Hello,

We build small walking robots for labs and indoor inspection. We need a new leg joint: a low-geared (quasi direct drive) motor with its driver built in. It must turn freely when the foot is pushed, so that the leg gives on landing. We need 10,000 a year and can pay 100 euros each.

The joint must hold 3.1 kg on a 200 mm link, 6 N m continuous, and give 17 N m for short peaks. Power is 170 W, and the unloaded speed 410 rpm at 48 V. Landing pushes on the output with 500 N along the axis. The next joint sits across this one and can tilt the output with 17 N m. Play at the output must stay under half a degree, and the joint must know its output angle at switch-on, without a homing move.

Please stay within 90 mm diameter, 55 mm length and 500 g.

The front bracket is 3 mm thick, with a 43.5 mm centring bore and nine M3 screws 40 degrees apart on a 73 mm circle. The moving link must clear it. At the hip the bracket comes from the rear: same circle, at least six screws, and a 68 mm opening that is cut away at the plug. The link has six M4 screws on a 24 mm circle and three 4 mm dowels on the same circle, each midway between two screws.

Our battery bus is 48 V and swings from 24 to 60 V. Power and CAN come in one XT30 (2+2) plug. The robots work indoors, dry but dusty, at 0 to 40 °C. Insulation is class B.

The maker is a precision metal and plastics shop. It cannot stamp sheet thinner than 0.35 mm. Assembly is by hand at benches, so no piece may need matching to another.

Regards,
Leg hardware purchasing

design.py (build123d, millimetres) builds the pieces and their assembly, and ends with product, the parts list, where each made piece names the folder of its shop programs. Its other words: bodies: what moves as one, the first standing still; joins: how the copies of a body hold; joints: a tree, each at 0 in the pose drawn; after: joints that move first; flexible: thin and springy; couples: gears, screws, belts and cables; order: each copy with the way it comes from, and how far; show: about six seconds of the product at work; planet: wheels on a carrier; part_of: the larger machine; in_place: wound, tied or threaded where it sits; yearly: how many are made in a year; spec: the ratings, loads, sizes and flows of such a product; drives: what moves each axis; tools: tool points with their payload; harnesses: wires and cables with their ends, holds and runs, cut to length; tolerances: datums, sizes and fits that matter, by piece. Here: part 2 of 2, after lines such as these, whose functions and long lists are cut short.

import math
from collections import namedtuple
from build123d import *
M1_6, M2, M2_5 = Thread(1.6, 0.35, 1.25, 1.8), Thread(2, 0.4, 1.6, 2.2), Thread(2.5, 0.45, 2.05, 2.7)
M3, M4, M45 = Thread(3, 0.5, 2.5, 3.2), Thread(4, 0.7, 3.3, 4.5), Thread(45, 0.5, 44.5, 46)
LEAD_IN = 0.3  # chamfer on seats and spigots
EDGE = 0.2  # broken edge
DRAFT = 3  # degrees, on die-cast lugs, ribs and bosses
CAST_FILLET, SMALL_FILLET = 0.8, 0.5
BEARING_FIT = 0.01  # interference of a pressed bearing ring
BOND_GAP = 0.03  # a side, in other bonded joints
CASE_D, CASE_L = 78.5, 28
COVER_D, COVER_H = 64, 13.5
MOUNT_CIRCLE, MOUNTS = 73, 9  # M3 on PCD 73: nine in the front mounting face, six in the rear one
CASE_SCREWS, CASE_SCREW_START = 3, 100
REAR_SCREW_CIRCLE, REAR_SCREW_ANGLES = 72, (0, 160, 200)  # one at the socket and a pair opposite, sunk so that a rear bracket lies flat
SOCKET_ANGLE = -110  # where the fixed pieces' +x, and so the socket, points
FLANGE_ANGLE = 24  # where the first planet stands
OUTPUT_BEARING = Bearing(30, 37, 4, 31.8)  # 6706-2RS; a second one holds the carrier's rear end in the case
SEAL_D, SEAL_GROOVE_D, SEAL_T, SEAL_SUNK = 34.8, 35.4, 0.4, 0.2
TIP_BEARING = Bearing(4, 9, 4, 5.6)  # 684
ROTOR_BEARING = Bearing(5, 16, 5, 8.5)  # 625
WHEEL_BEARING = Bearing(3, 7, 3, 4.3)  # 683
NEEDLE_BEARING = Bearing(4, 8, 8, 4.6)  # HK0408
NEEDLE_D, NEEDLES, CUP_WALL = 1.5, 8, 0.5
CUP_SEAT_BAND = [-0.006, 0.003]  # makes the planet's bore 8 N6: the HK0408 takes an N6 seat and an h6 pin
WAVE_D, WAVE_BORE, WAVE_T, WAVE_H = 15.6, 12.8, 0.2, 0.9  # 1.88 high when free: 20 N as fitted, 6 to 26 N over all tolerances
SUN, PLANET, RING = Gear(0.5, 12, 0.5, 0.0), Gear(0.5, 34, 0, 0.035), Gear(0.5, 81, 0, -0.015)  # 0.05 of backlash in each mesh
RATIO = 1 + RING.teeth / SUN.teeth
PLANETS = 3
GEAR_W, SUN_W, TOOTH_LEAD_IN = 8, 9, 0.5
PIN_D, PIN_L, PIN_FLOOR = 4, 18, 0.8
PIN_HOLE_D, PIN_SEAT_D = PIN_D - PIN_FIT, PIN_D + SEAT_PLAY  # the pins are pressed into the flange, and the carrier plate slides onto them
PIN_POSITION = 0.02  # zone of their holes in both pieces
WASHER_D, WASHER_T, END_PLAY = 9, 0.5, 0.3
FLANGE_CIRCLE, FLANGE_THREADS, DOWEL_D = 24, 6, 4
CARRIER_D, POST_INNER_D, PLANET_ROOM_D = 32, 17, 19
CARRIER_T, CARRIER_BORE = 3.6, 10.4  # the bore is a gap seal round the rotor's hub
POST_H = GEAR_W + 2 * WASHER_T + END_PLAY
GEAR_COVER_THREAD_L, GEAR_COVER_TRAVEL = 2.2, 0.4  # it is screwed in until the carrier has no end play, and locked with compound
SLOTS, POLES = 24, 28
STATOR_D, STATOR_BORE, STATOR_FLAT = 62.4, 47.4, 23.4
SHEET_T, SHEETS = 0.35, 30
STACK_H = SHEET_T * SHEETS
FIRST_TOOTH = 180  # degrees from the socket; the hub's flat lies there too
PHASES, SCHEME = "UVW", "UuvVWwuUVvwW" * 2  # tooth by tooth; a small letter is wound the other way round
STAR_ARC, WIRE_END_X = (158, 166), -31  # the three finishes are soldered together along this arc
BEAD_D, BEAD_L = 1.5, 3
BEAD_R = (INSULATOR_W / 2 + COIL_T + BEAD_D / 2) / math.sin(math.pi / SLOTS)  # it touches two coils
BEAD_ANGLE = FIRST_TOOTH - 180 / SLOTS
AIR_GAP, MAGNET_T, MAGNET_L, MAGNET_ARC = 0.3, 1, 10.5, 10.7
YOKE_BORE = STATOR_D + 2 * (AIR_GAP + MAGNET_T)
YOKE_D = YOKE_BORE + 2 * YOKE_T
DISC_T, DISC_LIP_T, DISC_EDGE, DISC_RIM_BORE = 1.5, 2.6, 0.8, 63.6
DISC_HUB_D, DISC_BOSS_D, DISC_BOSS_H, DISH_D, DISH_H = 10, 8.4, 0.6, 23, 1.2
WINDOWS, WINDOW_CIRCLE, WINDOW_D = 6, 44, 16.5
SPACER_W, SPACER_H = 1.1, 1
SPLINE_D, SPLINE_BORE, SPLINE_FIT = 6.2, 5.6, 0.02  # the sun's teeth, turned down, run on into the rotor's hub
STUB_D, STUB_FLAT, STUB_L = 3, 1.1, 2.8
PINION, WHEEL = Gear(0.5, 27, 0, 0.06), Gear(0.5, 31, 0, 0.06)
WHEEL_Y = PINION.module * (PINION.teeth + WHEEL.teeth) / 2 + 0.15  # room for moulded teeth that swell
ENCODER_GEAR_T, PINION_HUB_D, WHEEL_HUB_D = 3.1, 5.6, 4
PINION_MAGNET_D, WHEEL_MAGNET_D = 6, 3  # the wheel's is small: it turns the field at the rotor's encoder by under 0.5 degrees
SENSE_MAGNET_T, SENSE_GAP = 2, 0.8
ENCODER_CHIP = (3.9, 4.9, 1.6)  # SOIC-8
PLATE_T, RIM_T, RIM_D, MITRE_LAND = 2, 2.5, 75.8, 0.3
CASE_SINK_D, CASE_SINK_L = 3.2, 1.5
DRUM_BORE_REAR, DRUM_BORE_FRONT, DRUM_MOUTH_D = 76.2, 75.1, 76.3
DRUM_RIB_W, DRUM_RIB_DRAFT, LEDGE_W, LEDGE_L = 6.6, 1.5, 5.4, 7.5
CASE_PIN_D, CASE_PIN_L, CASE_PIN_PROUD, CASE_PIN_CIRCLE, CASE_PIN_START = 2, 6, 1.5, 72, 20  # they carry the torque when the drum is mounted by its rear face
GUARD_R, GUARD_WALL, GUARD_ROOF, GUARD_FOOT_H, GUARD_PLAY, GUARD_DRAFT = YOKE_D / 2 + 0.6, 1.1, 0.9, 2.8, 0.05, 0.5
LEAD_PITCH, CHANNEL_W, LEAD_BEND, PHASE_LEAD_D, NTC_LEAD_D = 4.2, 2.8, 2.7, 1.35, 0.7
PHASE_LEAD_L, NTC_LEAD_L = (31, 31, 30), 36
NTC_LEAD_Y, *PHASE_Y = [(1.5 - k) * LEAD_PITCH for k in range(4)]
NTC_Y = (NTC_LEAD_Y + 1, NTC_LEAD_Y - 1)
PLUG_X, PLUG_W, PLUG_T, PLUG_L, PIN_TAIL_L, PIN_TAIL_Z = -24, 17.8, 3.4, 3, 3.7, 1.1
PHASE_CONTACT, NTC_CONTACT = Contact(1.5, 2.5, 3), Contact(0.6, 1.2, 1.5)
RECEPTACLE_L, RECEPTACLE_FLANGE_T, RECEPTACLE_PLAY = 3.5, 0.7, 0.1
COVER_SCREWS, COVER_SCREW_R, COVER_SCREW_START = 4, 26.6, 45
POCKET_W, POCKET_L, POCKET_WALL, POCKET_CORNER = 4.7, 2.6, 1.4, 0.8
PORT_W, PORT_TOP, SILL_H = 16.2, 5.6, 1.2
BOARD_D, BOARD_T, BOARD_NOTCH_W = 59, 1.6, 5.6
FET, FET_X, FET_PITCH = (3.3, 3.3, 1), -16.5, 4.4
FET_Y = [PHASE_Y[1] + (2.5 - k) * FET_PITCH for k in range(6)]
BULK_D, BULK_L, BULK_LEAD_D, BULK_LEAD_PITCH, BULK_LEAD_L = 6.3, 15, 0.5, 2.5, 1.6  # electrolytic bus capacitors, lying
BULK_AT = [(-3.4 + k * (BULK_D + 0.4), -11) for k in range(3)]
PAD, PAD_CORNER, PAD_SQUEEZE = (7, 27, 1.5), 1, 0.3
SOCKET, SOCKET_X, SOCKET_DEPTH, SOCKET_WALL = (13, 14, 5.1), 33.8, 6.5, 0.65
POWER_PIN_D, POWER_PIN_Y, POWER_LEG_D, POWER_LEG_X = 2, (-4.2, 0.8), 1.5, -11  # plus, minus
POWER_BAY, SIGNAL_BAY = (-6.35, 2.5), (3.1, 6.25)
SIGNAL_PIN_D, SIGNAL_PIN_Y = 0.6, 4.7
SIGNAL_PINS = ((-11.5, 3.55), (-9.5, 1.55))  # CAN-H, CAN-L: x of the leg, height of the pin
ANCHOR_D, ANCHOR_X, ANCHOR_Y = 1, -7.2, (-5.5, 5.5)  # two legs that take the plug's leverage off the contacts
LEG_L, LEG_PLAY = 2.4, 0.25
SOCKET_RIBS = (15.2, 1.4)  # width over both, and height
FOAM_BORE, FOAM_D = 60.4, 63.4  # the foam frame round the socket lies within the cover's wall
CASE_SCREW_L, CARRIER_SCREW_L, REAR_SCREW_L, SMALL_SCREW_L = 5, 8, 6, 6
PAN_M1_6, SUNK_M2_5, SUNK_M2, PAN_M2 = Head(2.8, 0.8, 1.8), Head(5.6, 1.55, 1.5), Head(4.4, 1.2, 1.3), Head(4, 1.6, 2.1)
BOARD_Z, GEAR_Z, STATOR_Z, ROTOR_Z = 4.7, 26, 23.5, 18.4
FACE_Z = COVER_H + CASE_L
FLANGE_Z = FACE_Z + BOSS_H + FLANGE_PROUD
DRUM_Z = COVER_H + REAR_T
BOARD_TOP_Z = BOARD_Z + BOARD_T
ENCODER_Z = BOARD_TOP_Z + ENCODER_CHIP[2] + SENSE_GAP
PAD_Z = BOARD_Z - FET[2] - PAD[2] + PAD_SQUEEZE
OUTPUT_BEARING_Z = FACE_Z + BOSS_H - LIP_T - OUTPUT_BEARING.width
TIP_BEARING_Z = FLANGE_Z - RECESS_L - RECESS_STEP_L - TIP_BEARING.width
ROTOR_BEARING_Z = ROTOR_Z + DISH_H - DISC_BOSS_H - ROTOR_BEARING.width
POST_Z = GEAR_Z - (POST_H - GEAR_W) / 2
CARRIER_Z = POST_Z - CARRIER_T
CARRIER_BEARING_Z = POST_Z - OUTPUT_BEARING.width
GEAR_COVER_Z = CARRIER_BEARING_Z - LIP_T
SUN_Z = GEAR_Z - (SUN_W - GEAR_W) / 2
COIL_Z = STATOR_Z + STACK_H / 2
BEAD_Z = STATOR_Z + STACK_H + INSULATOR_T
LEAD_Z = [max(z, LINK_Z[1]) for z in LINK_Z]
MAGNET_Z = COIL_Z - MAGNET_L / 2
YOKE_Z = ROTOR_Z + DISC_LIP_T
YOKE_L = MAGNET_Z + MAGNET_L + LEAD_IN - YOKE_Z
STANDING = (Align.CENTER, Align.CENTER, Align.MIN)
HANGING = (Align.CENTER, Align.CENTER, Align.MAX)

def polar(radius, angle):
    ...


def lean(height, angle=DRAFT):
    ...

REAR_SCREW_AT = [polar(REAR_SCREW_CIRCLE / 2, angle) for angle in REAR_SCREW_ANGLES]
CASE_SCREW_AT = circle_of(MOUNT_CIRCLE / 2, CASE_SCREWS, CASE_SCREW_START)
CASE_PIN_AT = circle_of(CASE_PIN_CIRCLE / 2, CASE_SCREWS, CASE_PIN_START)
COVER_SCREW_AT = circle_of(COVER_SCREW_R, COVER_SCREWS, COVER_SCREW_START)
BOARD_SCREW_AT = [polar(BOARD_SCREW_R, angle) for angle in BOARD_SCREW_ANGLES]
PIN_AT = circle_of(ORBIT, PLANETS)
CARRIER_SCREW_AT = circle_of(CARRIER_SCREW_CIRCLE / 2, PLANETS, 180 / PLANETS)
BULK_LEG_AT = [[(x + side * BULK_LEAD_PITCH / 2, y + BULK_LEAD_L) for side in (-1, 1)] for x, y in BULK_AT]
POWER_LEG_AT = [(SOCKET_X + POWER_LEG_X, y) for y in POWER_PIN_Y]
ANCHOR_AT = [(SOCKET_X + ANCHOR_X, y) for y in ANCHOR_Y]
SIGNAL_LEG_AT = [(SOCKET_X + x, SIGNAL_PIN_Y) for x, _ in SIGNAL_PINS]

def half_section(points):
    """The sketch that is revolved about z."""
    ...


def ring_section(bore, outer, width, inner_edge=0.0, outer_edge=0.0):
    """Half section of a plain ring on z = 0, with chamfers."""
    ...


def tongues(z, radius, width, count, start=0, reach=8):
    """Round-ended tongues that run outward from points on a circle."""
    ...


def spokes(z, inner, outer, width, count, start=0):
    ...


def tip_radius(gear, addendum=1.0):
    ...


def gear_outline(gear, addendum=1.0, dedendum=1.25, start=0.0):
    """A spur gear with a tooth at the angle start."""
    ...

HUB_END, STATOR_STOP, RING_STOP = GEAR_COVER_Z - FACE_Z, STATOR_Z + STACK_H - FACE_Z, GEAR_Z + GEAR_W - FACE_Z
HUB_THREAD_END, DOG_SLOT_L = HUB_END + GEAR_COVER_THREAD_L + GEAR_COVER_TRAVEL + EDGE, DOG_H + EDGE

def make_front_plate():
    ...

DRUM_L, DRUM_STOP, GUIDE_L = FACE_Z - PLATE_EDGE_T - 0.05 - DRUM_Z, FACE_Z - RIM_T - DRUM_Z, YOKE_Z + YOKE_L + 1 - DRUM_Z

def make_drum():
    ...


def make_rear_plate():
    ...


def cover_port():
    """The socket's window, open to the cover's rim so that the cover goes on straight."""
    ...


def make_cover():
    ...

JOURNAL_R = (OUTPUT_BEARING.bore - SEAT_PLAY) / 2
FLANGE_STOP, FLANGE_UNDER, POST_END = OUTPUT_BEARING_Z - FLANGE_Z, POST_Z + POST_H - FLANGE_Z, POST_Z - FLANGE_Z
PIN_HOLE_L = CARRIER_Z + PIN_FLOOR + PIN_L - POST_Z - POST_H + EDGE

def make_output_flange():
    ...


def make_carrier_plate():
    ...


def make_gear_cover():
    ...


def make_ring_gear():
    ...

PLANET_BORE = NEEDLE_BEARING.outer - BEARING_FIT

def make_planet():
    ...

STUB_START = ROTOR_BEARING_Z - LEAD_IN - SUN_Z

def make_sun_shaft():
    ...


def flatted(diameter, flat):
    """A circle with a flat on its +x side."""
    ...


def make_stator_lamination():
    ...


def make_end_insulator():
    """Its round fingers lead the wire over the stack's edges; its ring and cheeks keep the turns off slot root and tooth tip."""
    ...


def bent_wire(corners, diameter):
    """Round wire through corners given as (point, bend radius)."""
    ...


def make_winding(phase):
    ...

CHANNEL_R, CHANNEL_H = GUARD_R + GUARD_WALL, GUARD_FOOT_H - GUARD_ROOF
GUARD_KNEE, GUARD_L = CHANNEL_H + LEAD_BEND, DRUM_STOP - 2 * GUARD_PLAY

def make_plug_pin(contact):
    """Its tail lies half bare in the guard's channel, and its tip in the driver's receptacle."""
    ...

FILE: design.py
def make_lead_guard():
    """A wall between the rotor and the leads, dovetailed between two of the drum's ribs. Its foot is the plug that the driver goes onto."""
    inner, half = PLUG_X + PLUG_T / 2, math.radians(180 / MOUNTS)
    beside = (DRUM_RIB_W / 2 - lean(DRUM_STOP, DRUM_RIB_DRAFT) + GUARD_PLAY) / math.cos(half)
    side = [(inner, PLUG_W / 2), (-(PLUG_W / 2 + beside) / math.tan(half), PLUG_W / 2), (-CASE_D / 2, CASE_D / 2 * math.tan(half) - beside)]
    with BuildPart() as channels:
        with BuildSketch(Plane.XY.offset(GUARD_KNEE)):
            with Locations(*[(inner - PLUG_T, y) for y in (NTC_LEAD_Y, *PHASE_Y)]):
                Rectangle(CASE_D / 4, CHANNEL_W, align=(Align.MAX, Align.CENTER))
        extrude(amount=GUARD_L, both=True, taper=-GUARD_DRAFT)
        revolve(half_section([(0, CHANNEL_H), (CHANNEL_R, CHANNEL_H, LEAD_BEND), (CHANNEL_R - lean(GUIDE_L - CHANNEL_H, GUARD_DRAFT), GUIDE_L, SMALL_FILLET), (0, GUIDE_L)]),
                Axis.Z, mode=Mode.SUBTRACT)
        extrude(spokes(PIN_TAIL_Z, 0, PIN_TAIL_L - PLUG_X, PLUG_W, 1, 180), GUARD_FOOT_H, mode=Mode.SUBTRACT)  # leaves a bed for the pins' tails
    with BuildPart() as guard:
        with BuildSketch():
            Polygon(*side, *[(x, -y) for x, y in side[::-1]], align=None)
        extrude(amount=GUARD_L, taper=DRUM_RIB_DRAFT)
        revolve(half_section([(0, 0), (DRUM_BORE_REAR / 2 - GUARD_PLAY, 0), (DRUM_BORE_FRONT / 2 - GUARD_PLAY, GUARD_L), (GUARD_R + lean(GUARD_L - GUARD_FOOT_H, GUARD_DRAFT), GUARD_L),
                              (GUARD_R, GUARD_FOOT_H, LEAD_BEND - GUARD_WALL), (0, GUARD_FOOT_H)]), Axis.Z, mode=Mode.INTERSECT)
        fillet(guard.edges().filter_by(lambda edge: edge.bounding_box().size.Z > GUARD_L - EDGE), SMALL_FILLET)
        add(channels.part, mode=Mode.SUBTRACT)
        with BuildSketch():
            with Locations((PLUG_X, 0)):
                RectangleRounded(PLUG_T - EDGE, PLUG_W - EDGE, CAST_FILLET)
        extrude(amount=-PLUG_L, taper=DRAFT)
        for contact, places in ((PHASE_CONTACT, PHASE_Y), (NTC_CONTACT, NTC_Y)):
            with Locations(*[(PLUG_X, y) for y in places]):
                add(make_plug_pin(contact), mode=Mode.SUBTRACT)
    return guard.part


# Rotor disc: z = 0 is its rear face. Its middle is dished over the bearing's boss.
DISC_SEAT_R, DISC_RIM_H = YOKE_BORE / 2 - BOND_GAP, MAGNET_Z - ROTOR_Z
DISC_HUB_R, DISC_HUB_H, DISC_BOSS_END, DISH_TOP = DISC_HUB_D / 2, SUN_Z - ROTOR_Z, DISH_H - DISC_BOSS_H, DISH_H + DISC_T
DISC_RIM = [(DISC_SEAT_R - LEAD_IN, DISC_RIM_H + SPACER_H), (DISC_SEAT_R, DISC_RIM_H + SPACER_H - LEAD_IN), (DISC_SEAT_R, DISC_LIP_T), (YOKE_D / 2, DISC_LIP_T), (YOKE_D / 2, DISC_EDGE)]
DISC_HUB = [(DISC_HUB_R - LEAD_IN, DISC_HUB_H), (DISC_HUB_R, DISC_HUB_H - LEAD_IN), (DISC_HUB_R, DISH_TOP)]
DISC_BACK = [(DISC_BOSS_D / 2, DISC_BOSS_END), (DISC_BOSS_D / 2 + DISC_BOSS_H, DISH_H), (DISH_D / 2 - DISH_H, DISH_H), (DISH_D / 2, 0), (YOKE_D / 2 - DISC_EDGE, 0)]
DISC_WEB = [(DISC_RIM_BORE / 2, DISC_RIM_H + SPACER_H), (DISC_RIM_BORE / 2 - 0.3, DISC_T, SMALL_FILLET), ((DISH_D + DISC_T) / 2, DISC_T), ((DISH_D + DISC_T) / 2 - DISH_H, DISH_TOP)]
SPLINE_ADDENDUM = (SPLINE_D / 2 - tip_radius(SUN, 0)) / SUN.module
DISC_SECTION = [(0, DISC_BOSS_END), *DISC_BACK, *DISC_RIM[::-1], *DISC_WEB, *DISC_HUB[::-1], (0, DISC_HUB_H)]


def rotor_disc_body(section):
    """The windowed disc with its hub, and a rim whose teeth space the magnets."""
    with BuildPart() as disc:
        extrude(spokes(DISC_RIM_H, STATOR_D / 2, CASE_D / 2, SPACER_W, POLES, 180 / POLES), SPACER_H, taper=DRAFT)
        Cylinder(CASE_D / 2 + 1, 2 * DISC_RIM_H)
        Cylinder(CARRIER_D / 2, 4 * DISC_HUB_H)
        revolve(half_section(section), Axis.Z, mode=Mode.INTERSECT)
        with PolarLocations(WINDOW_CIRCLE / 2, WINDOWS):
            Cone(WINDOW_D / 2, WINDOW_D / 2 + lean(DISC_T, 8), DISC_T, align=STANDING, mode=Mode.SUBTRACT)
    return disc.part


def make_rotor_disc():
    with BuildPart() as disc:
        add(rotor_disc_body(DISC_SECTION))
        extrude(gear_outline(SUN, SPLINE_ADDENDUM), DISC_HUB_H, both=True, mode=Mode.SUBTRACT)
        with Locations((0, 0, DISC_HUB_H)):
            CounterSinkHole(SPLINE_BORE / 2, SPLINE_D / 2 + EDGE / 2, counter_sink_angle=90)
    return disc.part


def make_rotor_yoke():
    with BuildPart() as yoke:
        revolve(half_section([(YOKE_BORE / 2 + LEAD_IN, 0), (YOKE_D / 2, 0), (YOKE_D / 2, YOKE_L - LEAD_IN), (YOKE_D / 2 - LEAD_IN, YOKE_L),
                              (YOKE_BORE / 2, YOKE_L), (YOKE_BORE / 2, LEAD_IN)]), Axis.Z)
    return yoke.part


def make_rotor_magnet():
    with BuildPart() as magnet:
        revolve(ring_section(YOKE_BORE - 2 * MAGNET_T, YOKE_BORE - 2 * BOND_GAP, MAGNET_L), Axis.Z, MAGNET_ARC)
    return magnet.part


def make_thermistor():
    with BuildPart() as bead:
        Cylinder(BEAD_D / 2, BEAD_L, align=HANGING)
        fillet(bead.edges().filter_by(GeomType.CIRCLE), BEAD_D / 4)
    return bead.part


# ---------------------------------------------------------------- encoders and driver

PINION_H, WHEEL_STOP = SUN_Z + STUB_START - ENCODER_Z, COVER_H - ENCODER_Z
PINION_POCKET_R, WHEEL_POCKET_R = PINION_MAGNET_D / 2 + 2 * BOND_GAP, WHEEL_MAGNET_D / 2 + 2 * BOND_GAP


def magnet_pocket(radius):
    return half_section([(0, 0), (radius + LEAD_IN, 0), (radius, LEAD_IN), (radius, SENSE_MAGNET_T), (0, SENSE_MAGNET_T)])


def make_encoder_pinion():
    with BuildPart() as pinion:
        extrude(gear_outline(PINION), ENCODER_GEAR_T, dir=(0, 0, 1))
        Cone(PINION_HUB_D / 2 + lean(PINION_H, 1), PINION_HUB_D / 2, PINION_H, align=STANDING)
        revolve(magnet_pocket(PINION_POCKET_R), Axis.Z, mode=Mode.SUBTRACT)
        extrude(flatted(STUB_D + 2 * BOND_GAP, STUB_FLAT + BOND_GAP), PINION_H, mode=Mode.SUBTRACT)
    return pinion.part


def make_encoder_wheel():
    journal, end = WHEEL_BEARING.bore / 2 - BOND_GAP, WHEEL_STOP + WHEEL_BEARING.width
    with BuildPart() as wheel:
        extrude(gear_outline(WHEEL), ENCODER_GEAR_T, dir=(0, 0, 1))
        revolve(half_section([(0, ENCODER_GEAR_T), (WHEEL_HUB_D / 2 + 0.05, ENCODER_GEAR_T), (WHEEL_HUB_D / 2, WHEEL_STOP), (journal, WHEEL_STOP),
                              (journal, end - LEAD_IN), (journal - LEAD_IN, end), (0, end)]), Axis.Z)
        revolve(magnet_pocket(WHEEL_POCKET_R), Axis.Z, mode=Mode.SUBTRACT)
        Cone(WHEEL_HUB_D / 4, WHEEL_HUB_D / 6, WHEEL_STOP - LEAD_IN, align=STANDING, mode=Mode.SUBTRACT)  # cores the hub out
    return wheel.part


def make_encoder_magnet(diameter):
    with BuildPart() as magnet:
        Cylinder(diameter / 2, SENSE_MAGNET_T, align=STANDING)
        chamfer(magnet.edges().filter_by(GeomType.CIRCLE), 0.15)
    return magnet.part


def board_outline():
    with BuildSketch() as outline:
        Circle(BOARD_D / 2)
        add(tongues(0, COVER_SCREW_R, BOARD_NOTCH_W, COVER_SCREWS, COVER_SCREW_START), mode=Mode.SUBTRACT)
    return outline.sketch


def make_driver_board():
    with BuildPart() as board:
        extrude(board_outline(), BOARD_T)
        for points, diameter in ((BOARD_SCREW_AT, M2.clear), (POWER_LEG_AT, POWER_LEG_D + LEG_PLAY), (SIGNAL_LEG_AT, SIGNAL_PIN_D + LEG_PLAY),
                                 (ANCHOR_AT, ANCHOR_D + LEG_PLAY), (sum(BULK_LEG_AT, []), BULK_LEAD_D + LEG_PLAY),
                                 ([(PLUG_X, y) for y in PHASE_Y], PHASE_CONTACT.shell + RECEPTACLE_PLAY), ([(PLUG_X, y) for y in NTC_Y], NTC_CONTACT.shell + RECEPTACLE_PLAY)):
            with Locations(*points):
                Hole(diameter / 2)
    return board.part


def make_receptacle(contact):
    """z = 0 is the board's top."""
    mouth, waist = contact.shell / 2 - 0.15, contact.pin / 2 - 0.02
    with BuildPart() as receptacle:
        revolve(half_section([(mouth, -RECEPTACLE_L), (contact.shell / 2, -RECEPTACLE_L), (contact.shell / 2, 0), (contact.flange / 2, 0), (contact.flange / 2, RECEPTACLE_FLANGE_T),
                              (contact.shell / 2, RECEPTACLE_FLANGE_T), (mouth, 0), (waist, -BOARD_T), (waist, -BOARD_T - 0.5)]), Axis.Z)
    return receptacle.part


def make_bus_capacitor():
    """It lies along -y on z = 0, with its leads bent down into the board."""
    lead = bent_wire([(Vector(0, -1, BULK_D / 2), 0), (Vector(0, BULK_LEAD_L, BULK_D / 2), BULK_LEAD_D), (Vector(0, BULK_LEAD_L, -LEG_L), 0)], BULK_LEAD_D)
    with BuildPart() as capacitor:
        with Locations(Location((0, 0, BULK_D / 2), (90, 0, 0))):
            Cylinder(BULK_D / 2, BULK_L, align=STANDING)
        fillet(capacitor.edges().filter_by(GeomType.CIRCLE), SMALL_FILLET)
        with GridLocations(BULK_LEAD_PITCH, 0, 2, 1):
            add(lead)
    return capacitor.part


def make_thermal_pad():
    with BuildPart() as pad:
        with BuildSketch():
            RectangleRounded(PAD[0], PAD[1], PAD_CORNER)
        extrude(amount=PAD[2])
    return pad.part


def make_chip(size):
    with BuildPart() as chip:
        Box(*size, align=STANDING)
    return chip.part


def make_socket_pin(diameter, height, leg_d, leg_x, set_back):
    """A contact that points along +x and turns down into the board; the socket's mouth is x = 0."""
    with BuildPart() as pin:
        with BuildSketch(Plane.YZ.offset(-set_back)):
            with Locations((0, height)):
                Circle(diameter / 2)
        extrude(amount=leg_x + set_back - diameter * 0.6)
        fillet(pin.edges().sort_by(Axis.X)[-1], diameter / 3)
        if diameter == POWER_PIN_D:  # slit crosswise, so that it springs
            with Locations((-set_back, 0, height)):
                Box(SOCKET_DEPTH, diameter, 0.2, mode=Mode.SUBTRACT)
                Box(SOCKET_DEPTH, 0.2, diameter, mode=Mode.SUBTRACT)
        with Locations((leg_x, 0, height)):
            Cylinder(leg_d / 2, height + LEG_L, align=HANGING)
    return pin.part


def make_power_pin():
    return make_socket_pin(POWER_PIN_D, SOCKET[2] / 2, POWER_LEG_D, POWER_LEG_X, 0.8)


def make_signal_pin(index):
    leg_x, height = SIGNAL_PINS[index]
    return make_socket_pin(SIGNAL_PIN_D, height, SIGNAL_PIN_D - 0.05, leg_x, 3)


def make_socket_anchor():
    with BuildPart() as anchor:
        with Locations((0, 0, -LEG_L)):
            Cylinder(ANCHOR_D / 2, LEG_L + ANCHOR_D, align=STANDING)
    return anchor.part


def make_socket_housing():
    length, width, height = SOCKET
    with BuildPart() as housing:
        with BuildSketch(Plane.YZ):
            RectangleRounded(width, height, 0.4, align=(Align.CENTER, Align.MIN))
        extrude(amount=-length)
        with Locations((-1, 0, height / 2)):  # a rib on each side
            Box(length - 1, *SOCKET_RIBS, align=(Align.MAX, Align.CENTER, Align.CENTER))
        with BuildSketch(Plane.YZ) as bays:
            for low, high in (POWER_BAY, SIGNAL_BAY):
                with Locations(((low + high) / 2, height / 2)):
                    Rectangle(high - low, height - 2 * SOCKET_WALL)
            chamfer(bays.vertices().sort_by_distance((POWER_BAY[1], height, 0))[0], 1.1)  # polarising corner
            with Locations((sum(POWER_PIN_Y) / 2, SOCKET_WALL)):
                Rectangle(0.8, 1, mode=Mode.SUBTRACT)  # key
        extrude(amount=-SOCKET_DEPTH, mode=Mode.SUBTRACT)
        with Locations(*[(0, y) for y in POWER_PIN_Y]):
            add(make_power_pin(), mode=Mode.SUBTRACT)
        with Locations((0, SIGNAL_PIN_Y)):
            add([make_signal_pin(0), make_signal_pin(1)], mode=Mode.SUBTRACT)
        with Locations(*[(ANCHOR_X, y) for y in ANCHOR_Y]):
            add(make_socket_anchor(), mode=Mode.SUBTRACT)
    return housing.part


def make_socket_seal():
    """The foam frame as it is squeezed between socket, window and sill; z = 0 is the cover's outer face."""
    length, width, height = SOCKET
    with BuildPart() as seal:
        revolve(ring_section(FOAM_BORE, FOAM_D, COVER_H - SILL_H), Axis.Z)
        extrude(cover_port(), COVER_D / 2, dir=(1, 0, 0), mode=Mode.INTERSECT)
        with Locations((SOCKET_X, 0, BOARD_TOP_Z + height / 2)):
            for wide, high in ((width, height), SOCKET_RIBS):
                Box(2 * length, wide + 2 * BOND_GAP, high + 2 * BOND_GAP, mode=Mode.SUBTRACT)
    return seal.part


# ---------------------------------------------------------------- standard parts

def make_ring(bore, outer, width, inner_edge=0.0, outer_edge=0.0):
    with BuildPart() as ring:
        revolve(ring_section(bore, outer, width, inner_edge, outer_edge), Axis.Z)
    return ring.part


def make_inner_ring(bearing):
    return make_ring(bearing.bore, bearing.shoulder, bearing.width, inner_edge=EDGE)


def make_outer_ring(bearing, face_bore=None, sunk=0.3):
    # The outer ring together with the room of the balls and shields
    inner, outer, width = bearing.shoulder / 2 + 0.05, bearing.outer / 2, bearing.width
    face = (face_bore or bearing.outer - bearing.shoulder + bearing.bore) / 2
    with BuildPart() as ring:
        revolve(half_section([(inner, sunk), (face, sunk), (face, 0), (outer - EDGE, 0), (outer, EDGE), (outer, width - EDGE), (outer - EDGE, width),
                              (face, width), (face, width - sunk), (inner, width - sunk)]), Axis.Z)
    return ring.part


def make_sealed_outer_ring():
    with BuildPart() as ring:
        add(make_outer_ring(OUTPUT_BEARING, SEAL_D, SEAL_SUNK + SEAL_T))
        with Locations((0, 0, SEAL_SUNK), (0, 0, OUTPUT_BEARING.width - SEAL_SUNK - SEAL_T)):
            Cylinder(SEAL_GROOVE_D / 2, SEAL_T, align=STANDING, mode=Mode.SUBTRACT)
    return ring.part


def make_needle_cup():
    _, outer, width, lip = NEEDLE_BEARING
    with BuildPart() as cup:
        Cylinder(outer / 2, width)
        fillet(cup.edges().filter_by(GeomType.CIRCLE), 0.8 * CUP_WALL)
        Cylinder(outer / 2 - CUP_WALL, width - 2 * CUP_WALL, mode=Mode.SUBTRACT)
        Hole(lip / 2)
    return cup.part


def make_needles():
    middle, room = (NEEDLE_BEARING.bore + NEEDLE_D) / 2, NEEDLE_BEARING.width - 2 * CUP_WALL
    with BuildPart() as needles:
        Cylinder(middle + NEEDLE_D / 4, room - 0.2)  # the cage
        Hole(middle - NEEDLE_D / 5)
        with PolarLocations(middle, NEEDLES):
            Cylinder(NEEDLE_D / 2 - 0.01, room - 1.2)
    return needles.part


def make_dowel_pin(diameter, length, oversize=0.0):
    with BuildPart() as pin:
        Cylinder((diameter + oversize) / 2, length, align=STANDING)  # h6, or m6 with its oversize
        chamfer(pin.edges().filter_by(GeomType.CIRCLE), LEAD_IN)
    return pin.part


def make_wave_washer():
    wave = (WAVE_H - WAVE_T) / 2
    rims = [Edge.make_spline([(*polar(d / 2, a), wave + wave * math.cos(math.radians(3 * a))) for a in range(0, 360, 10)], periodic=True) for d in (WAVE_BORE, WAVE_D)]
    with BuildPart() as washer:
        extrude(Face.make_surface_from_curves(*rims), WAVE_T, dir=(0, 0, 1))
    return washer.part


def shank(thread, length):
    return [(0, -length), (thread.drill / 2, -length), (thread.d / 2, thread.pitch / 2 - length)]


def make_sunk_screw(thread, length, head):
    with BuildPart() as screw:
        revolve(half_section([*shank(thread, length), (thread.d / 2, -head.high), (head.d / 2, 0), (0, 0)]), Axis.Z)
        with BuildSketch():
            RegularPolygon(head.key / 2, 6, major_radius=False)
        extrude(amount=-0.6 * head.high, mode=Mode.SUBTRACT)
    return screw.part


def make_pan_screw(thread, length, head):
    with BuildPart() as screw:
        revolve(half_section([*shank(thread, length), (thread.d / 2, 0), (head.d / 2, 0), (head.d / 2, head.high, 0.6 * head.high), (0, head.high)]), Axis.Z)
        for plane in (Plane.XZ, Plane.YZ):  # cross recess
            with BuildSketch(plane):
                Polygon((-head.key / 6, head.high / 3), (head.key / 6, head.high / 3), (head.key / 2, head.high), (-head.key / 2, head.high), align=None)
            extrude(amount=head.key / 9, both=True, mode=Mode.SUBTRACT)
    return screw.part


# ---------------------------------------------------------------- assembly

CARRIER_TURN = FLANGE_ANGLE - SOCKET_ANGLE  # from where a tooth of sun and ring both point at a planet
ROTOR_ANGLE = SOCKET_ANGLE + RATIO * CARRIER_TURN
PLANET_TURN = (180 - CARRIER_TURN * RING.teeth) / PLANET.teeth
WHEEL_TURN = 270 + (180 - (RATIO * CARRIER_TURN - 90) * PINION.teeth) / WHEEL.teeth
FLIP = Rot(180, 0, 0)


def on_case(x, y, z, turn=0.0):
    return Rot(0, 0, SOCKET_ANGLE) * Location((x, y, z), (0, 0, turn))


def on_carrier(x, y, z, turn=0.0):
    return Rot(0, 0, FLANGE_ANGLE) * Location((x, y, z), (0, 0, turn))


def on_rotor(z, turn=0.0):
    return Location((0, 0, z), (0, 0, ROTOR_ANGLE + turn))


if __name__ == "__main__":
    lamination, insulator, rotor_magnet = make_stator_lamination(), make_end_insulator(), make_rotor_magnet()
    planet, needle_cup, needles = make_planet(), make_needle_cup(), make_needles()
    planet_pin, case_pin = make_dowel_pin(PIN_D, PIN_L), make_dowel_pin(CASE_PIN_D, CASE_PIN_L, BEARING_FIT)
    thrust_washer = make_ring(PIN_D + 0.06, WASHER_D, WASHER_T)
    sealed_outer_ring, sealed_inner_ring = make_sealed_outer_ring(), make_inner_ring(OUTPUT_BEARING)
    bearing_seal = make_ring(OUTPUT_BEARING.shoulder + 0.1, SEAL_GROOVE_D, SEAL_T)
    phase_pin, ntc_pin = make_plug_pin(PHASE_CONTACT), make_plug_pin(NTC_CONTACT)
    phase_receptacle, ntc_receptacle, bus_capacitor = make_receptacle(PHASE_CONTACT), make_receptacle(NTC_CONTACT), make_bus_capacitor()
    encoder_chip, mosfet, power_pin, socket_anchor = make_chip(ENCODER_CHIP), make_chip(FET), make_power_pin(), make_socket_anchor()
    case_screw, carrier_screw = make_pan_screw(M1_6, CASE_SCREW_L, PAN_M1_6), make_sunk_screw(M2_5, CARRIER_SCREW_L, SUNK_M2_5)
    rear_screw, small_screw = make_sunk_screw(M2, REAR_SCREW_L, SUNK_M2), make_pan_screw(M2, SMALL_SCREW_L, PAN_M2)
    assembly = Compound(children=[
        on_case(0, 0, FACE_Z) * make_front_plate(),  # Front plate-1
        on_case(0, 0, DRUM_Z) * make_drum(),  # Drum-1
        on_case(0, 0, COVER_H) * make_rear_plate(),  # Rear plate-1
        on_case(0, 0, 0) * make_cover(),  # Cover-1
        *[on_case(x, y, FACE_Z - CASE_SINK_L) * case_screw for x, y in CASE_SCREW_AT],  # Case screw
        *[on_case(x, y, FACE_Z - RIM_T + CASE_PIN_PROUD - CASE_PIN_L) * case_pin for x, y in CASE_PIN_AT],  # Case pin
        *[on_case(x, y, COVER_H) * FLIP * rear_screw for x, y in REAR_SCREW_AT],  # Rear screw
        *[on_case(x, y, POCKET_L) * FLIP * small_screw for x, y in COVER_SCREW_AT],  # Cover screw
        on_case(0, 0, OUTPUT_BEARING_Z) * sealed_outer_ring,  # Output bearing outer ring-1
        on_case(0, 0, OUTPUT_BEARING_Z + OUTPUT_BEARING.width - SEAL_SUNK) * FLIP * bearing_seal,  # Output bearing front shield-1
        on_case(0, 0, OUTPUT_BEARING_Z + SEAL_SUNK) * bearing_seal,  # Output bearing rear shield-1
        on_carrier(0, 0, OUTPUT_BEARING_Z) * sealed_inner_ring,  # Output bearing inner ring-1
        on_case(0, 0, GEAR_Z) * make_ring_gear(),  # Ring gear-1
        on_carrier(0, 0, FLANGE_Z) * make_output_flange(),  # Output flange-1
        on_carrier(0, 0, CARRIER_Z) * make_carrier_plate(),  # Carrier plate-1
        *[on_carrier(x, y, CARRIER_Z) * FLIP * carrier_screw for x, y in CARRIER_SCREW_AT],  # Carrier screw
        *[on_carrier(x, y, CARRIER_Z + PIN_FLOOR) * planet_pin for x, y in PIN_AT],  # Planet pin
        *[on_carrier(x, y, z) * thrust_washer for z in (POST_Z + POST_H - WASHER_T, POST_Z) for x, y in PIN_AT],  # Thrust washer
        *[on_carrier(x, y, GEAR_Z, PLANET_TURN + 360 * k / PLANETS) * planet for k, (x, y) in enumerate(PIN_AT)],  # Planet
        *[on_carrier(x, y, GEAR_Z + GEAR_W / 2) * needle_cup for x, y in PIN_AT],  # Needle bearing cup
        *[on_carrier(x, y, GEAR_Z + GEAR_W / 2) * needles for x, y in PIN_AT],  # Needle bearing needles
        on_carrier(0, 0, TIP_BEARING_Z) * make_outer_ring(TIP_BEARING),  # Tip bearing outer ring-1
        on_rotor(TIP_BEARING_Z) * make_inner_ring(TIP_BEARING),  # Tip bearing inner ring-1
        on_case(0, 0, CARRIER_BEARING_Z) * sealed_outer_ring,  # Carrier bearing outer ring-1
        on_case(0, 0, POST_Z - SEAL_SUNK) * FLIP * bearing_seal,  # Carrier bearing front shield-1
        on_case(0, 0, CARRIER_BEARING_Z + SEAL_SUNK) * bearing_seal,  # Carrier bearing rear shield-1
        on_carrier(0, 0, CARRIER_BEARING_Z) * sealed_inner_ring,  # Carrier bearing inner ring-1
        on_case(0, 0, GEAR_COVER_Z) * make_gear_cover(),  # Gear cover-1
        on_case(0, 0, ROTOR_BEARING_Z) * make_outer_ring(ROTOR_BEARING),  # Rotor bearing outer ring-1
        on_rotor(ROTOR_BEARING_Z) * make_inner_ring(ROTOR_BEARING),  # Rotor bearing inner ring-1
        on_case(0, 0, ROTOR_BEARING_Z - WAVE_H) * make_wave_washer(),  # Wave washer-1
        *[on_case(0, 0, STATOR_Z + k * SHEET_T, FIRST_TOOTH) * lamination for k in range(SHEETS)],  # Stator lamination
        on_case(0, 0, STATOR_Z, FIRST_TOOTH) * FLIP * insulator,  # End insulator-1
        on_case(0, 0, STATOR_Z + STACK_H, FIRST_TOOTH) * insulator,  # End insulator-2
        on_case(0, 0, COIL_Z) * make_winding("U"),  # Winding U-1
        on_case(0, 0, COIL_Z) * make_winding("V"),  # Winding V-1
        on_case(0, 0, COIL_Z) * make_winding("W"),  # Winding W-1
        on_case(*polar(BEAD_R, BEAD_ANGLE), BEAD_Z + BEAD_D / 2) * make_thermistor(),  # Thermistor-1
        on_case(0, 0, DRUM_Z) * make_lead_guard(),  # Lead guard-1
        *[on_case(PLUG_X, y, DRUM_Z) * phase_pin for y in PHASE_Y],  # Phase pin
        *[on_case(PLUG_X, y, DRUM_Z) * ntc_pin for y in NTC_Y],  # Thermistor pin
        on_rotor(SUN_Z) * make_sun_shaft(),  # Sun shaft-1
        on_rotor(ROTOR_Z) * make_rotor_disc(),  # Rotor disc-1
        on_rotor(YOKE_Z) * make_rotor_yoke(),  # Rotor yoke-1
        *[on_rotor(MAGNET_Z, 360 * k / POLES - MAGNET_ARC / 2) * rotor_magnet for k in range(POLES)],  # Rotor magnet
        on_rotor(ENCODER_Z) * make_encoder_pinion(),  # Encoder pinion-1
        on_case(0, WHEEL_Y, ENCODER_Z, WHEEL_TURN) * make_encoder_wheel(),  # Encoder wheel-1
        on_rotor(ENCODER_Z) * make_encoder_magnet(PINION_MAGNET_D),  # Pinion magnet-1
        on_case(0, WHEEL_Y, ENCODER_Z) * make_encoder_magnet(WHEEL_MAGNET_D),  # Wheel magnet-1
        on_case(0, WHEEL_Y, COVER_H) * make_outer_ring(WHEEL_BEARING),  # Wheel bearing outer ring-1
        on_case(0, WHEEL_Y, COVER_H) * make_inner_ring(WHEEL_BEARING),  # Wheel bearing inner ring-1
        on_case(0, 0, BOARD_Z) * make_driver_board(),  # Driver board-1
        *[on_case(x, y, BOARD_Z) * FLIP * small_screw for x, y in BOARD_SCREW_AT],  # Board screw
        *[on_case(0, y, BOARD_TOP_Z) * encoder_chip for y in (0, WHEEL_Y)],  # Encoder chip
        *[on_case(FET_X, y, BOARD_Z) * FLIP * mosfet for y in FET_Y],  # MOSFET
        *[on_case(x, y, BOARD_TOP_Z) * bus_capacitor for x, y in BULK_AT],  # Bus capacitor
        *[on_case(PLUG_X, y, BOARD_TOP_Z) * phase_receptacle for y in PHASE_Y],  # Phase receptacle
        *[on_case(PLUG_X, y, BOARD_TOP_Z) * ntc_receptacle for y in NTC_Y],  # Thermistor receptacle
        on_case(FET_X, PHASE_Y[1], PAD_Z) * make_thermal_pad(),  # Thermal pad-1
        on_case(SOCKET_X, 0, BOARD_TOP_Z) * make_socket_housing(),  # Socket housing-1
        *[on_case(SOCKET_X, y, BOARD_TOP_Z) * power_pin for y in POWER_PIN_Y],  # Socket power pin
        on_case(SOCKET_X, SIGNAL_PIN_Y, BOARD_TOP_Z) * make_signal_pin(0),  # Socket CANH pin-1
        on_case(SOCKET_X, SIGNAL_PIN_Y, BOARD_TOP_Z) * make_signal_pin(1),  # Socket CANL pin-1
        *[on_case(x, y, BOARD_TOP_Z) * socket_anchor for x, y in ANCHOR_AT],  # Socket anchor
        on_case(0, 0, 0) * make_socket_seal(),  # Socket seal-1
    ])


# ---------------------------------------------------------------- product

def copies(name, count, first=1):
    return [f"{name}-{k}" for k in range(first, first + count)]


def in_case(x, y, z):
    """A point or direction of the fixed pieces, in the product's frame."""
    return [round(v, 3) for v in on_case(x, y, z).position]


def rings(bearing):
    return [f"{bearing} bearing outer ring-1", f"{bearing} bearing inner ring-1"]


def sealed(bearing):
    return [*rings(bearing), f"{bearing} bearing front shield-1", f"{bearing} bearing rear shield-1"]


def from_rear(names, travel=50):
    return {"put": names, "from": [0, 0, -1], "travel": travel}


def from_front(names, travel=50):
    return {"put": names, "from": [0, 0, 1], "travel": travel}


def hinge(name, on, at):
    return {"name": name, "type": "hinge", "on": on, "moves": name, "at": at, "axis": [0, 0, 1]}


def motor_leads(name, motor, z, diameter, length, leads):
    """Leads, each (pin, y, net, wire, amps), from the stator's front down a channel of the guard to their pins' tails. They are soldered there from the open rear."""
    harness, tail = {"name": name, "after": "@guard", "ends": {"motor": motor}, "runs": [], "wires": []}, DRUM_Z + PIN_TAIL_Z
    for k, (pin, y, net, wire, amps) in enumerate(leads, 1):
        wall = -math.sqrt((CHANNEL_R + diameter / 2 + EDGE) ** 2 - y**2)
        harness["ends"][net] = {"on": pin, "by": "solder", "at": in_case(PLUG_X - PIN_TAIL_L, y, tail), "out": in_case(-1, 0, 0)}
        harness["runs"].append({"via": ["motor", length, in_case(wall, y, z), in_case(wall, y, tail), net], "dressed": True})
        harness["wires"].append([net, f"motor.{k}", f"{net}.1", wire, amps])
    return harness


def fine_thread(male, start, end):
    return {"threads": [{"male": male, "d": M45.d, "pitch": M45.pitch, "from": [0, 0, start], "to": [0, 0, end]}]}

def pin_holes(diameter, band, z, seat, journal):
    """A half of the carrier: its pin holes are placed from the face that it seats on and from its journal."""
    return {"datums": [[*polar(JOURNAL_R - 1, 180 / PLANETS), seat], [JOURNAL_R, 0, journal]],
            "features": [{"at": [x, y, z], "d": diameter, "size": band, "position": PIN_POSITION} for x, y in PIN_AT]}


def made(folder, material, finish):
    return {"folder": folder, "material": material, "finish": finish}


def bought(name, material, finish, grams):
    return {"bought": name, "material": material, "finish": finish, "grams": grams}


RATED_NM, PEAK_NM, TOP_RPM, PHASE_AMPS = 6, 17, 410, 5  # 5 A rms is the rated 7 A amplitude
THRUST_N, LINK_L = 500, 200  # a landing blow along the axis; the user's link
EACH_PLANET = range(1, PLANETS + 1)
LAMINATIONS, WINDINGS, MAGNETS = copies("Stator lamination", SHEETS), [f"Winding {phase}-1" for phase in PHASES], copies("Rotor magnet", POLES)
PLUG_PINS, RECEPTACLES = ([*copies(f"Phase {kind}", len(PHASE_Y)), *copies(f"Thermistor {kind}", len(NTC_Y))] for kind in ("pin", "receptacle"))
BUS_CAPACITORS = copies("Bus capacitor", len(BULK_AT))
SOCKET_PINS = [*copies("Socket power pin", 2), "Socket CANH pin-1", "Socket CANL pin-1", *copies("Socket anchor", 2)]
BEARING_6706 = "thin section ball bearing 6706-2RS, 30 x 37 x 4, 0.95 kN"
HK0408 = "drawn cup needle bearing HK0408, 4 x 8 x 8"
XT30 = "XT30 (2+2) right-angle board socket, 15 A, 30 A peak"

product = {
    "name": "Quasi direct drive joint actuator, 48 V, 17 N m",
    "yearly": 10000,
    "part_of": "robot limb",
    "pieces": {
        "Front plate": made("front_plate", "aluminium A380", "aluminium") | fine_thread(False, HUB_END, HUB_THREAD_END),
        "Drum": made("drum", "aluminium A380", "black paint"),
        "Rear plate": made("rear_plate", "aluminium A380", "black paint"),
        "Cover": made("cover", "aluminium A380", "black paint"),
        "Output flange": made("output_flange", "aluminium 7075-T6", "aluminium"),
        "Carrier plate": made("carrier_plate", "aluminium 7075-T6", "aluminium"),
        "Gear cover": made("gear_cover", "aluminium 6061-T6", "aluminium") | fine_thread(True, 0, GEAR_COVER_THREAD_L),
        "Ring gear": made("ring_gear", "alloy steel 42CrMo4", "steel"),  # the stage is greased for life, between the two sealed bearings
        "Planet": made("planet", "case-hardening steel 16MnCr5", "steel"),
        "Sun shaft": made("sun_shaft", "case-hardening steel 16MnCr5", "steel"),
        "Rotor disc": made("rotor_disc", "aluminium A380", "aluminium"),
        "Rotor yoke": made("rotor_yoke", "mild steel S235", "blackened steel"),
        "Stator lamination": made("stator_lamination", "electrical steel M270-35A", "steel"),
        "End insulator": made("end_insulator", "PBT-GF30", "white plastic"),
        **{f"Winding {phase}": made(f"winding_{phase.lower()}", "copper", "copper") for phase in PHASES},  # enamelled wire, flyer-wound on the stack
        "Lead guard": made("lead_guard", "PBT-GF30", "black plastic"),
        "Driver board": made("driver_board", "FR4", "green plastic"),
        "Encoder pinion": made("encoder_pinion", "PBT-GF30", "white plastic"),
        "Encoder wheel": made("encoder_wheel", "PA6", "white plastic"),
        "Thermal pad": made("thermal_pad", "silicone", "#7fa6c9 plastic"),  # ceramic-filled, 5 W/m K
        "Output bearing outer ring": bought(BEARING_6706, "bearing steel", "ground steel", 4.3),
        "Output bearing front shield": bought(BEARING_6706, "steel, rubber-faced", "black plastic", 0.1),
        "Output bearing rear shield": bought(BEARING_6706, "steel, rubber-faced", "black plastic", 0.1),
        "Output bearing inner ring": bought(BEARING_6706, "bearing steel", "ground steel", 2.6),
        "Carrier bearing outer ring": bought(BEARING_6706, "bearing steel", "ground steel", 4.3),
        "Carrier bearing front shield": bought(BEARING_6706, "steel, rubber-faced", "black plastic", 0.1),
        "Carrier bearing rear shield": bought(BEARING_6706, "steel, rubber-faced", "black plastic", 0.1),
        "Carrier bearing inner ring": bought(BEARING_6706, "bearing steel", "ground steel", 2.6),
        "Tip bearing outer ring": {"bought": "BEARING 684"},
        "Tip bearing inner ring": {"bought": "BEARING 684"},
        "Rotor bearing outer ring": {"bought": "BEARING 625"},
        "Rotor bearing inner ring": {"bought": "BEARING 625"},
        "Wheel bearing outer ring": {"bought": "BEARING 683"},
        "Wheel bearing inner ring": {"bought": "BEARING 683"},
        "Needle bearing cup": bought(HK0408, "case-hardened sheet steel", "bright steel", 0.88),
        "Needle bearing needles": bought(HK0408, "bearing steel 100Cr6 needles in a steel cage", "bright steel", 0.72),
        "Planet pin": bought("hardened dowel pin 4 h6 x 18, steel, ground to Ra 0.2", "hardened steel, 60 HRC", "ground steel", 1.78),
        "Case pin": bought("hardened dowel pin 2 m6 x 6, steel, ISO 8734", "hardened steel, 60 HRC", "ground steel", 0.145),
        "Thrust washer": bought("shim ring 4 x 9 x 0.5, hardened steel", "hardened steel", "steel", 0.2),
        "Wave washer": {**bought("wave spring washer for bearing 625, 15.6 x 12.8 x 0.2, 20 N", "spring steel", "bright steel", 0.098), "flexible": True},
        "Rotor magnet": bought("arc magnet NdFeB N45SH, 6 x 10.5 x 1, magnetised radially", "neodymium", "nickel", 0.46),
        "Pinion magnet": bought("disc magnet NdFeB N35SH, 6 x 2, magnetised across its diameter", "neodymium", "nickel", 0.42),
        "Wheel magnet": bought("disc magnet NdFeB N35SH, 3 x 2, magnetised across its diameter", "neodymium", "nickel", 0.105),
        "Thermistor": bought("NTC thermistor bead 10 k with PTFE leads", "epoxy", "black plastic", 0.03),
        "Encoder chip": bought("magnetic angle encoder chip MT6816, 14 bit, SOIC-8", "epoxy", "black plastic", 0.08),
        "MOSFET": bought("MOSFET CSD19537Q3, 100 V 50 A", "epoxy", "black plastic", 0.03),
        "Bus capacitor": bought("aluminium electrolytic capacitor 27 uF 100 V, 105 C, 6.3 x 15", "aluminium", "black plastic", 0.7),
        "Phase pin": bought("right-angle contact pin 1.5 mm with solder tail, gold-plated", "brass", "gold", 0.24),
        "Thermistor pin": bought("right-angle contact pin 0.6 mm with solder tail, gold-plated", "brass", "gold", 0.04),
        "Phase receptacle": bought("solder-in spring receptacle for 1.5 mm pins, 11 A, 25 A peak", "brass", "gold", 0.08),
        "Thermistor receptacle": bought("solder-in spring receptacle for 0.6 mm pins, 3 A", "brass", "gold", 0.02),
        "Socket housing": bought(XT30, "PA6", "black plastic", 0.8),
        "Socket power pin": bought(XT30, "brass", "gold", 0.35),
        "Socket CANH pin": bought(XT30, "brass", "gold", 0.03),
        "Socket CANL pin": bought(XT30, "brass", "gold", 0.03),
        "Socket anchor": bought(XT30, "brass", "nickel", 0.02),
        "Socket seal": {**bought("die-cut silicone foam frame, 17 x 7.7 x 1.5 when free, for the XT30 socket", "silicone foam", "black plastic", 0.03), "flexible": True},
        # All screws are set with medium thread locker
        "Case screw": {**bought(f"cross-recessed screw M1.6 x {CASE_SCREW_L} with low pan head, 2.8 x 0.8", "steel 10.9", "blackened steel", 0.1),
                       "threads": [{"male": True, "d": M1_6.d, "pitch": M1_6.pitch, "from": [0, 0, 0], "to": [0, 0, -CASE_SCREW_L]}]},
        "Carrier screw": {"bought": f"ISO10642 M2.5x{CARRIER_SCREW_L}"},
        "Rear screw": {**bought(f"countersunk screw M2 x {REAR_SCREW_L} with hexagon socket, 4.4 x 1.2", "steel 8.8, black zinc-plated", "blackened steel", 0.18),
                       "threads": [{"male": True, "d": M2.d, "pitch": M2.pitch, "from": [0, 0, -SUNK_M2.high], "to": [0, 0, -REAR_SCREW_L]}]},
        "Cover screw": {"bought": f"ISO7045 M2x{SMALL_SCREW_L}", "finish": "blackened steel"},
        "Board screw": {"bought": f"ISO7045 M2x{SMALL_SCREW_L}"},
    },
    "tolerances": {
        "Output flange": pin_holes(PIN_HOLE_D, "H6", FLANGE_UNDER + PIN_HOLE_L / 2, POST_END, FLANGE_STOP / 2),
        "Carrier plate": pin_holes(PIN_SEAT_D, "H7", (CARRIER_T + PIN_FLOOR) / 2, CARRIER_T, CARRIER_T / 2),
        "Planet": {"features": [{"at": [0, 0, GEAR_W / 2], "d": PLANET_BORE, "size": CUP_SEAT_BAND}]},
    },
    "bodies": {
        "case": ["Front plate-1"],
        "output": ["Output flange-1", "Carrier plate-1", "Output bearing inner ring-1", "Tip bearing outer ring-1", "Carrier bearing inner ring-1",
                   *copies("Carrier screw", PLANETS), *copies("Planet pin", PLANETS), *copies("Thrust washer", 2 * PLANETS), *copies("Needle bearing needles", PLANETS)],  # the needles roll round their pins
        "rotor": ["Sun shaft-1", "Rotor disc-1", "Rotor yoke-1", *MAGNETS, "Tip bearing inner ring-1", "Rotor bearing inner ring-1", "Encoder pinion-1", "Pinion magnet-1"],
        **{f"planet {k}": [f"Planet-{k}", f"Needle bearing cup-{k}"] for k in EACH_PLANET},
        "encoder wheel": ["Encoder wheel-1", "Wheel magnet-1", "Wheel bearing inner ring-1"],
    },
    "joins": [
        # Large steel rings are set in retaining compound against creep, as a press fit in aluminium lets go when warm. Shoulders and dogs carry the loads.
        ["Ring gear-1", "Front plate-1", "glue"],
        ["Output bearing outer ring-1", "Front plate-1", "glue"],
        ["Output bearing inner ring-1", "Output flange-1", "glue"],
        ["Carrier bearing outer ring-1", "Gear cover-1", "glue"],
        ["Carrier bearing inner ring-1", "Carrier plate-1", "glue"],
        ["Tip bearing outer ring-1", "Output flange-1", "press"],
        ["Tip bearing inner ring-1", "Sun shaft-1", "glue"],  # wicked in through the flange's recess
        ["Rotor bearing inner ring-1", "Sun shaft-1", "press"],
        ["Wheel bearing outer ring-1", "Rear plate-1", "glue"],
        ["Wheel bearing inner ring-1", "Encoder wheel-1", "glue"],
        *[[f"Planet pin-{k}", "Output flange-1", "press"] for k in EACH_PLANET],
        *[[f"Planet pin-{k}", "Carrier plate-1", "glue"] for k in EACH_PLANET],  # retaining compound, wicked in through the seat's floor once the plate is screwed down
        *[[f"Needle bearing cup-{k}", f"Planet-{k}", "press"] for k in EACH_PLANET],
        ["Sun shaft-1", "Rotor disc-1", "press"],  # centred on the spline's tips, driven by its flanks
        ["Rotor yoke-1", "Rotor disc-1", "glue"],
        *[[magnet, "Rotor yoke-1", "glue"] for magnet in MAGNETS],  # north and south inward in turn
        *[[sheet, "Front plate-1", "glue"] for sheet in LAMINATIONS],
        *[[lower, upper, "weld"] for lower, upper in zip(LAMINATIONS, LAMINATIONS[1:])],  # by laser, in the bore's grooves, with the stack pressed to its height
        ["End insulator-1", LAMINATIONS[0], "glue"],
        ["End insulator-2", LAMINATIONS[-1], "glue"],
        *[[name, "End insulator-2", "glue"] for name in WINDINGS],  # impregnating varnish
        *[[lower, upper, "solder"] for lower, upper in zip(WINDINGS, WINDINGS[1:])],  # the star point
        ["Thermistor-1", "Winding U-1", "glue"],
        *[["Lead guard-1", name, "overmould"] for name in PLUG_PINS],
        ["Lead guard-1", "Drum-1", "glue"],
        ["Encoder pinion-1", "Sun shaft-1", "glue"],
        ["Pinion magnet-1", "Encoder pinion-1", "glue"],
        ["Wheel magnet-1", "Encoder wheel-1", "glue"],
        *[[name, "Driver board-1", "solder"] for name in (*copies("Encoder chip", 2), *copies("MOSFET", 6), *BUS_CAPACITORS, *RECEPTACLES, *SOCKET_PINS)],
        ["Thermal pad-1", "Cover-1", "glue"],
        ["Socket seal-1", "Socket housing-1", "glue"],
    ],
    "joints": [
        hinge("output", "case", [0, 0, OUTPUT_BEARING_Z + OUTPUT_BEARING.width / 2]),
        hinge("rotor", "case", [0, 0, ROTOR_BEARING_Z + ROTOR_BEARING.width / 2]),
        *[hinge(f"planet {k}", "output", list(on_carrier(x, y, GEAR_Z + GEAR_W / 2).position)) for k, (x, y) in zip(EACH_PLANET, PIN_AT)],
        hinge("encoder wheel", "case", in_case(0, WHEEL_Y, COVER_H + WHEEL_BEARING.width / 2)),
    ],
    "couples": [
        *[{"follows": f"planet {k}", "drive": "output", "ratio": -RING.teeth / PLANET.teeth, "between": [f"Planet-{k}", "Ring gear-1"], "planet": True} for k in EACH_PLANET],
        {"follows": "rotor", "drive": "output", "ratio": RATIO, "between": ["Sun shaft-1", "Planet-1"], "planet": True},
        {"follows": "encoder wheel", "drive": "rotor", "ratio": -PINION.teeth / WHEEL.teeth, "between": ["Encoder wheel-1", "Encoder pinion-1"]},
    ],
    "drives": [{"joint": "output", "by": [LAMINATIONS[SHEETS // 2], "Rotor magnet-1"], "rated": RATED_NM, "peak": PEAK_NM, "speed": 6 * TOP_RPM, "brake": False}],
    "tools": [{"on": "Output flange-1", "at": [0, 0, FLANGE_Z], "payload_kg": 3.1}],  # it hangs on the user's 200 mm link, where it asks the rated torque
    # Rails: 48 V (24 to 60), 5 A and 15 A peak, from the socket; the robot's fuse and stop button cut it there, and the socket carries CAN too.
    #   Above 63 V, as when it is cut during braking, the driver shorts the phases and the winding takes the energy.
    #   12 V, 0.3 A, from U11 for the gate drivers; 3.3 V, 0.2 A, from U12 for controller, encoders, amplifiers and CAN.
    # Motor: 7 A, 23 A peak, from Q1 to Q6 through the receptacles J2, the guard's pins and three leads. Winding thermistor: to the controller likewise, through J3.
    # Both encoders, U8 and U9, sit on the driver board. There is no brake and no fan.
    "harnesses": [
        *[motor_leads(f"Phase {phase}", {"on": f"Winding {phase}-1", "by": "solder", "at": in_case(WIRE_END_X, y, z), "out": in_case(-1, 0, 0), "after": "Thermistor-1"},
                      z, PHASE_LEAD_D, length, [(pin, y, phase, f"AWG20 {colour} PTFE", PHASE_AMPS)])
          for phase, colour, pin, y, z, length in zip(PHASES, ("red", "yellow", "black"), PLUG_PINS, PHASE_Y, LEAD_Z, PHASE_LEAD_L)],
        motor_leads("Thermistor", {"on": "Thermistor-1", "by": "lead", "at": in_case(*polar(BEAD_R, BEAD_ANGLE), BEAD_Z + BEAD_D / 2), "out": [0, 0, 1],
                                   "row": in_case(0, -1, 0), "pitch": NTC_LEAD_D, "after": "Thermistor-1"},
                    LEAD_Z[-1], NTC_LEAD_D, NTC_LEAD_L, [(pin, y, net, "AWG30 white PTFE", 0.001) for pin, y, net in zip(PLUG_PINS[-2:], NTC_Y, ("NTC", "GND"))]),
    ],
    "order": [
        {"put": ["Front plate-1"]},
        from_rear(sealed("Output")),
        from_rear(["Ring gear-1"]),
        *[{"group": f"planet {k}", "steps": [{"put": [f"Planet-{k}"]}, from_front([f"Needle bearing cup-{k}", f"Needle bearing needles-{k}"])]} for k in EACH_PLANET],
        {"group": "carrier", "steps": [
            {"put": ["Output flange-1"]},
            from_rear(rings("Tip")),
            from_rear(copies("Planet pin", PLANETS)),
            from_rear(copies("Thrust washer", PLANETS)),
            *[from_rear([f"@planet {k}"]) for k in EACH_PLANET],
            from_rear(copies("Thrust washer", PLANETS, PLANETS + 1)),
            from_rear(["Carrier plate-1"]),
            from_rear(copies("Carrier screw", PLANETS)),
            from_rear(sealed("Carrier"))]},
        from_rear(["@carrier"]),
        from_rear(["Gear cover-1"]),
        {"group": "stator", "steps": [
            {"put": LAMINATIONS[:1]},
            *[from_front([sheet], 15) for sheet in LAMINATIONS[1:]],
            from_rear(["End insulator-1"], 15),
            from_front(["End insulator-2"], 15),
            *[{"put": [name], "in_place": "wound"} for name in WINDINGS],
            from_front(["Thermistor-1"], 15)]},
        from_rear(["@stator"]),
        {"group": "drum", "steps": [{"put": ["Drum-1"]}, from_front(copies("Case pin", CASE_SCREWS), 15)]},
        from_rear(["@drum"]),
        from_front(copies("Case screw", CASE_SCREWS)),
        {"group": "rotor", "steps": [
            {"put": ["Rotor disc-1"]},
            from_front(["Sun shaft-1"]),
            from_front(["Rotor yoke-1"]),
            from_front(MAGNETS),  # pushed in together from a magazine
            from_rear(rings("Rotor"))]},
        from_rear(["@rotor"]),
        {"group": "guard", "steps": [{"put": PLUG_PINS}, from_front(["Lead guard-1"])]},  # it is moulded over the pins
        from_rear(["@guard"]),
        {"group": "rear plate", "steps": [{"put": ["Rear plate-1"]}, from_rear(rings("Wheel")), from_front(["Wave washer-1"])]},
        from_rear(["@rear plate"]),
        from_rear(copies("Rear screw", len(REAR_SCREW_ANGLES))),
        from_rear(["Encoder pinion-1"]),
        from_rear(["Encoder wheel-1"]),
        from_rear(["Pinion magnet-1", "Wheel magnet-1"]),
        {"group": "driver", "steps": [
            {"put": ["Driver board-1"]},
            from_rear(copies("MOSFET", 6), 15),
            from_front(copies("Encoder chip", 2), 15),
            from_front([*BUS_CAPACITORS, *RECEPTACLES], 15),
            from_front(["Socket housing-1", *SOCKET_PINS], 15),
            {"put": ["Socket seal-1"], "from": in_case(1, 0, 0), "travel": 15}]},  # slipped over the socket's mouth after soldering
        from_rear(["@driver"]),
        from_rear(copies("Board screw", len(BOARD_SCREW_AT))),
        {"group": "cover", "steps": [{"put": ["Cover-1"]}, from_front(["Thermal pad-1"])]},
        from_rear(["@cover"]),
        from_rear(copies("Cover screw", COVER_SCREWS)),
    ],
    "show": [
        {"move": {"output": 90}, "seconds": 1},
        {"move": {"output": -90}, "seconds": 1.5},
        {"move": {"output": 0}, "seconds": 1},
        {"move": {"output": 360}, "seconds": 2.5, "steady": True},
    ],
    "spec": {
        "size": [CASE_D, CASE_D, FLANGE_Z],
        "grams": 425,
        "volts": 48,
        "watts": 170,
        "mates": [["Output flange-1", f"PCD {FLANGE_CIRCLE}"], ["Front plate-1", f"PCD {MOUNT_CIRCLE}"]],
        "loads": [{"joint": "output", "newton_metres": PEAK_NM},
                  {"on": "Output flange-1", "newtons": THRUST_N, "way": [0, 0, -1], "at": [0, 0, FLANGE_Z]},
                  {"on": "Output flange-1", "newtons": 1000 * PEAK_NM / LINK_L, "way": [0, 0, -1], "at": [LINK_L, 0, FLANGE_Z]}],  # the tilt from a like joint across this one
    },
}
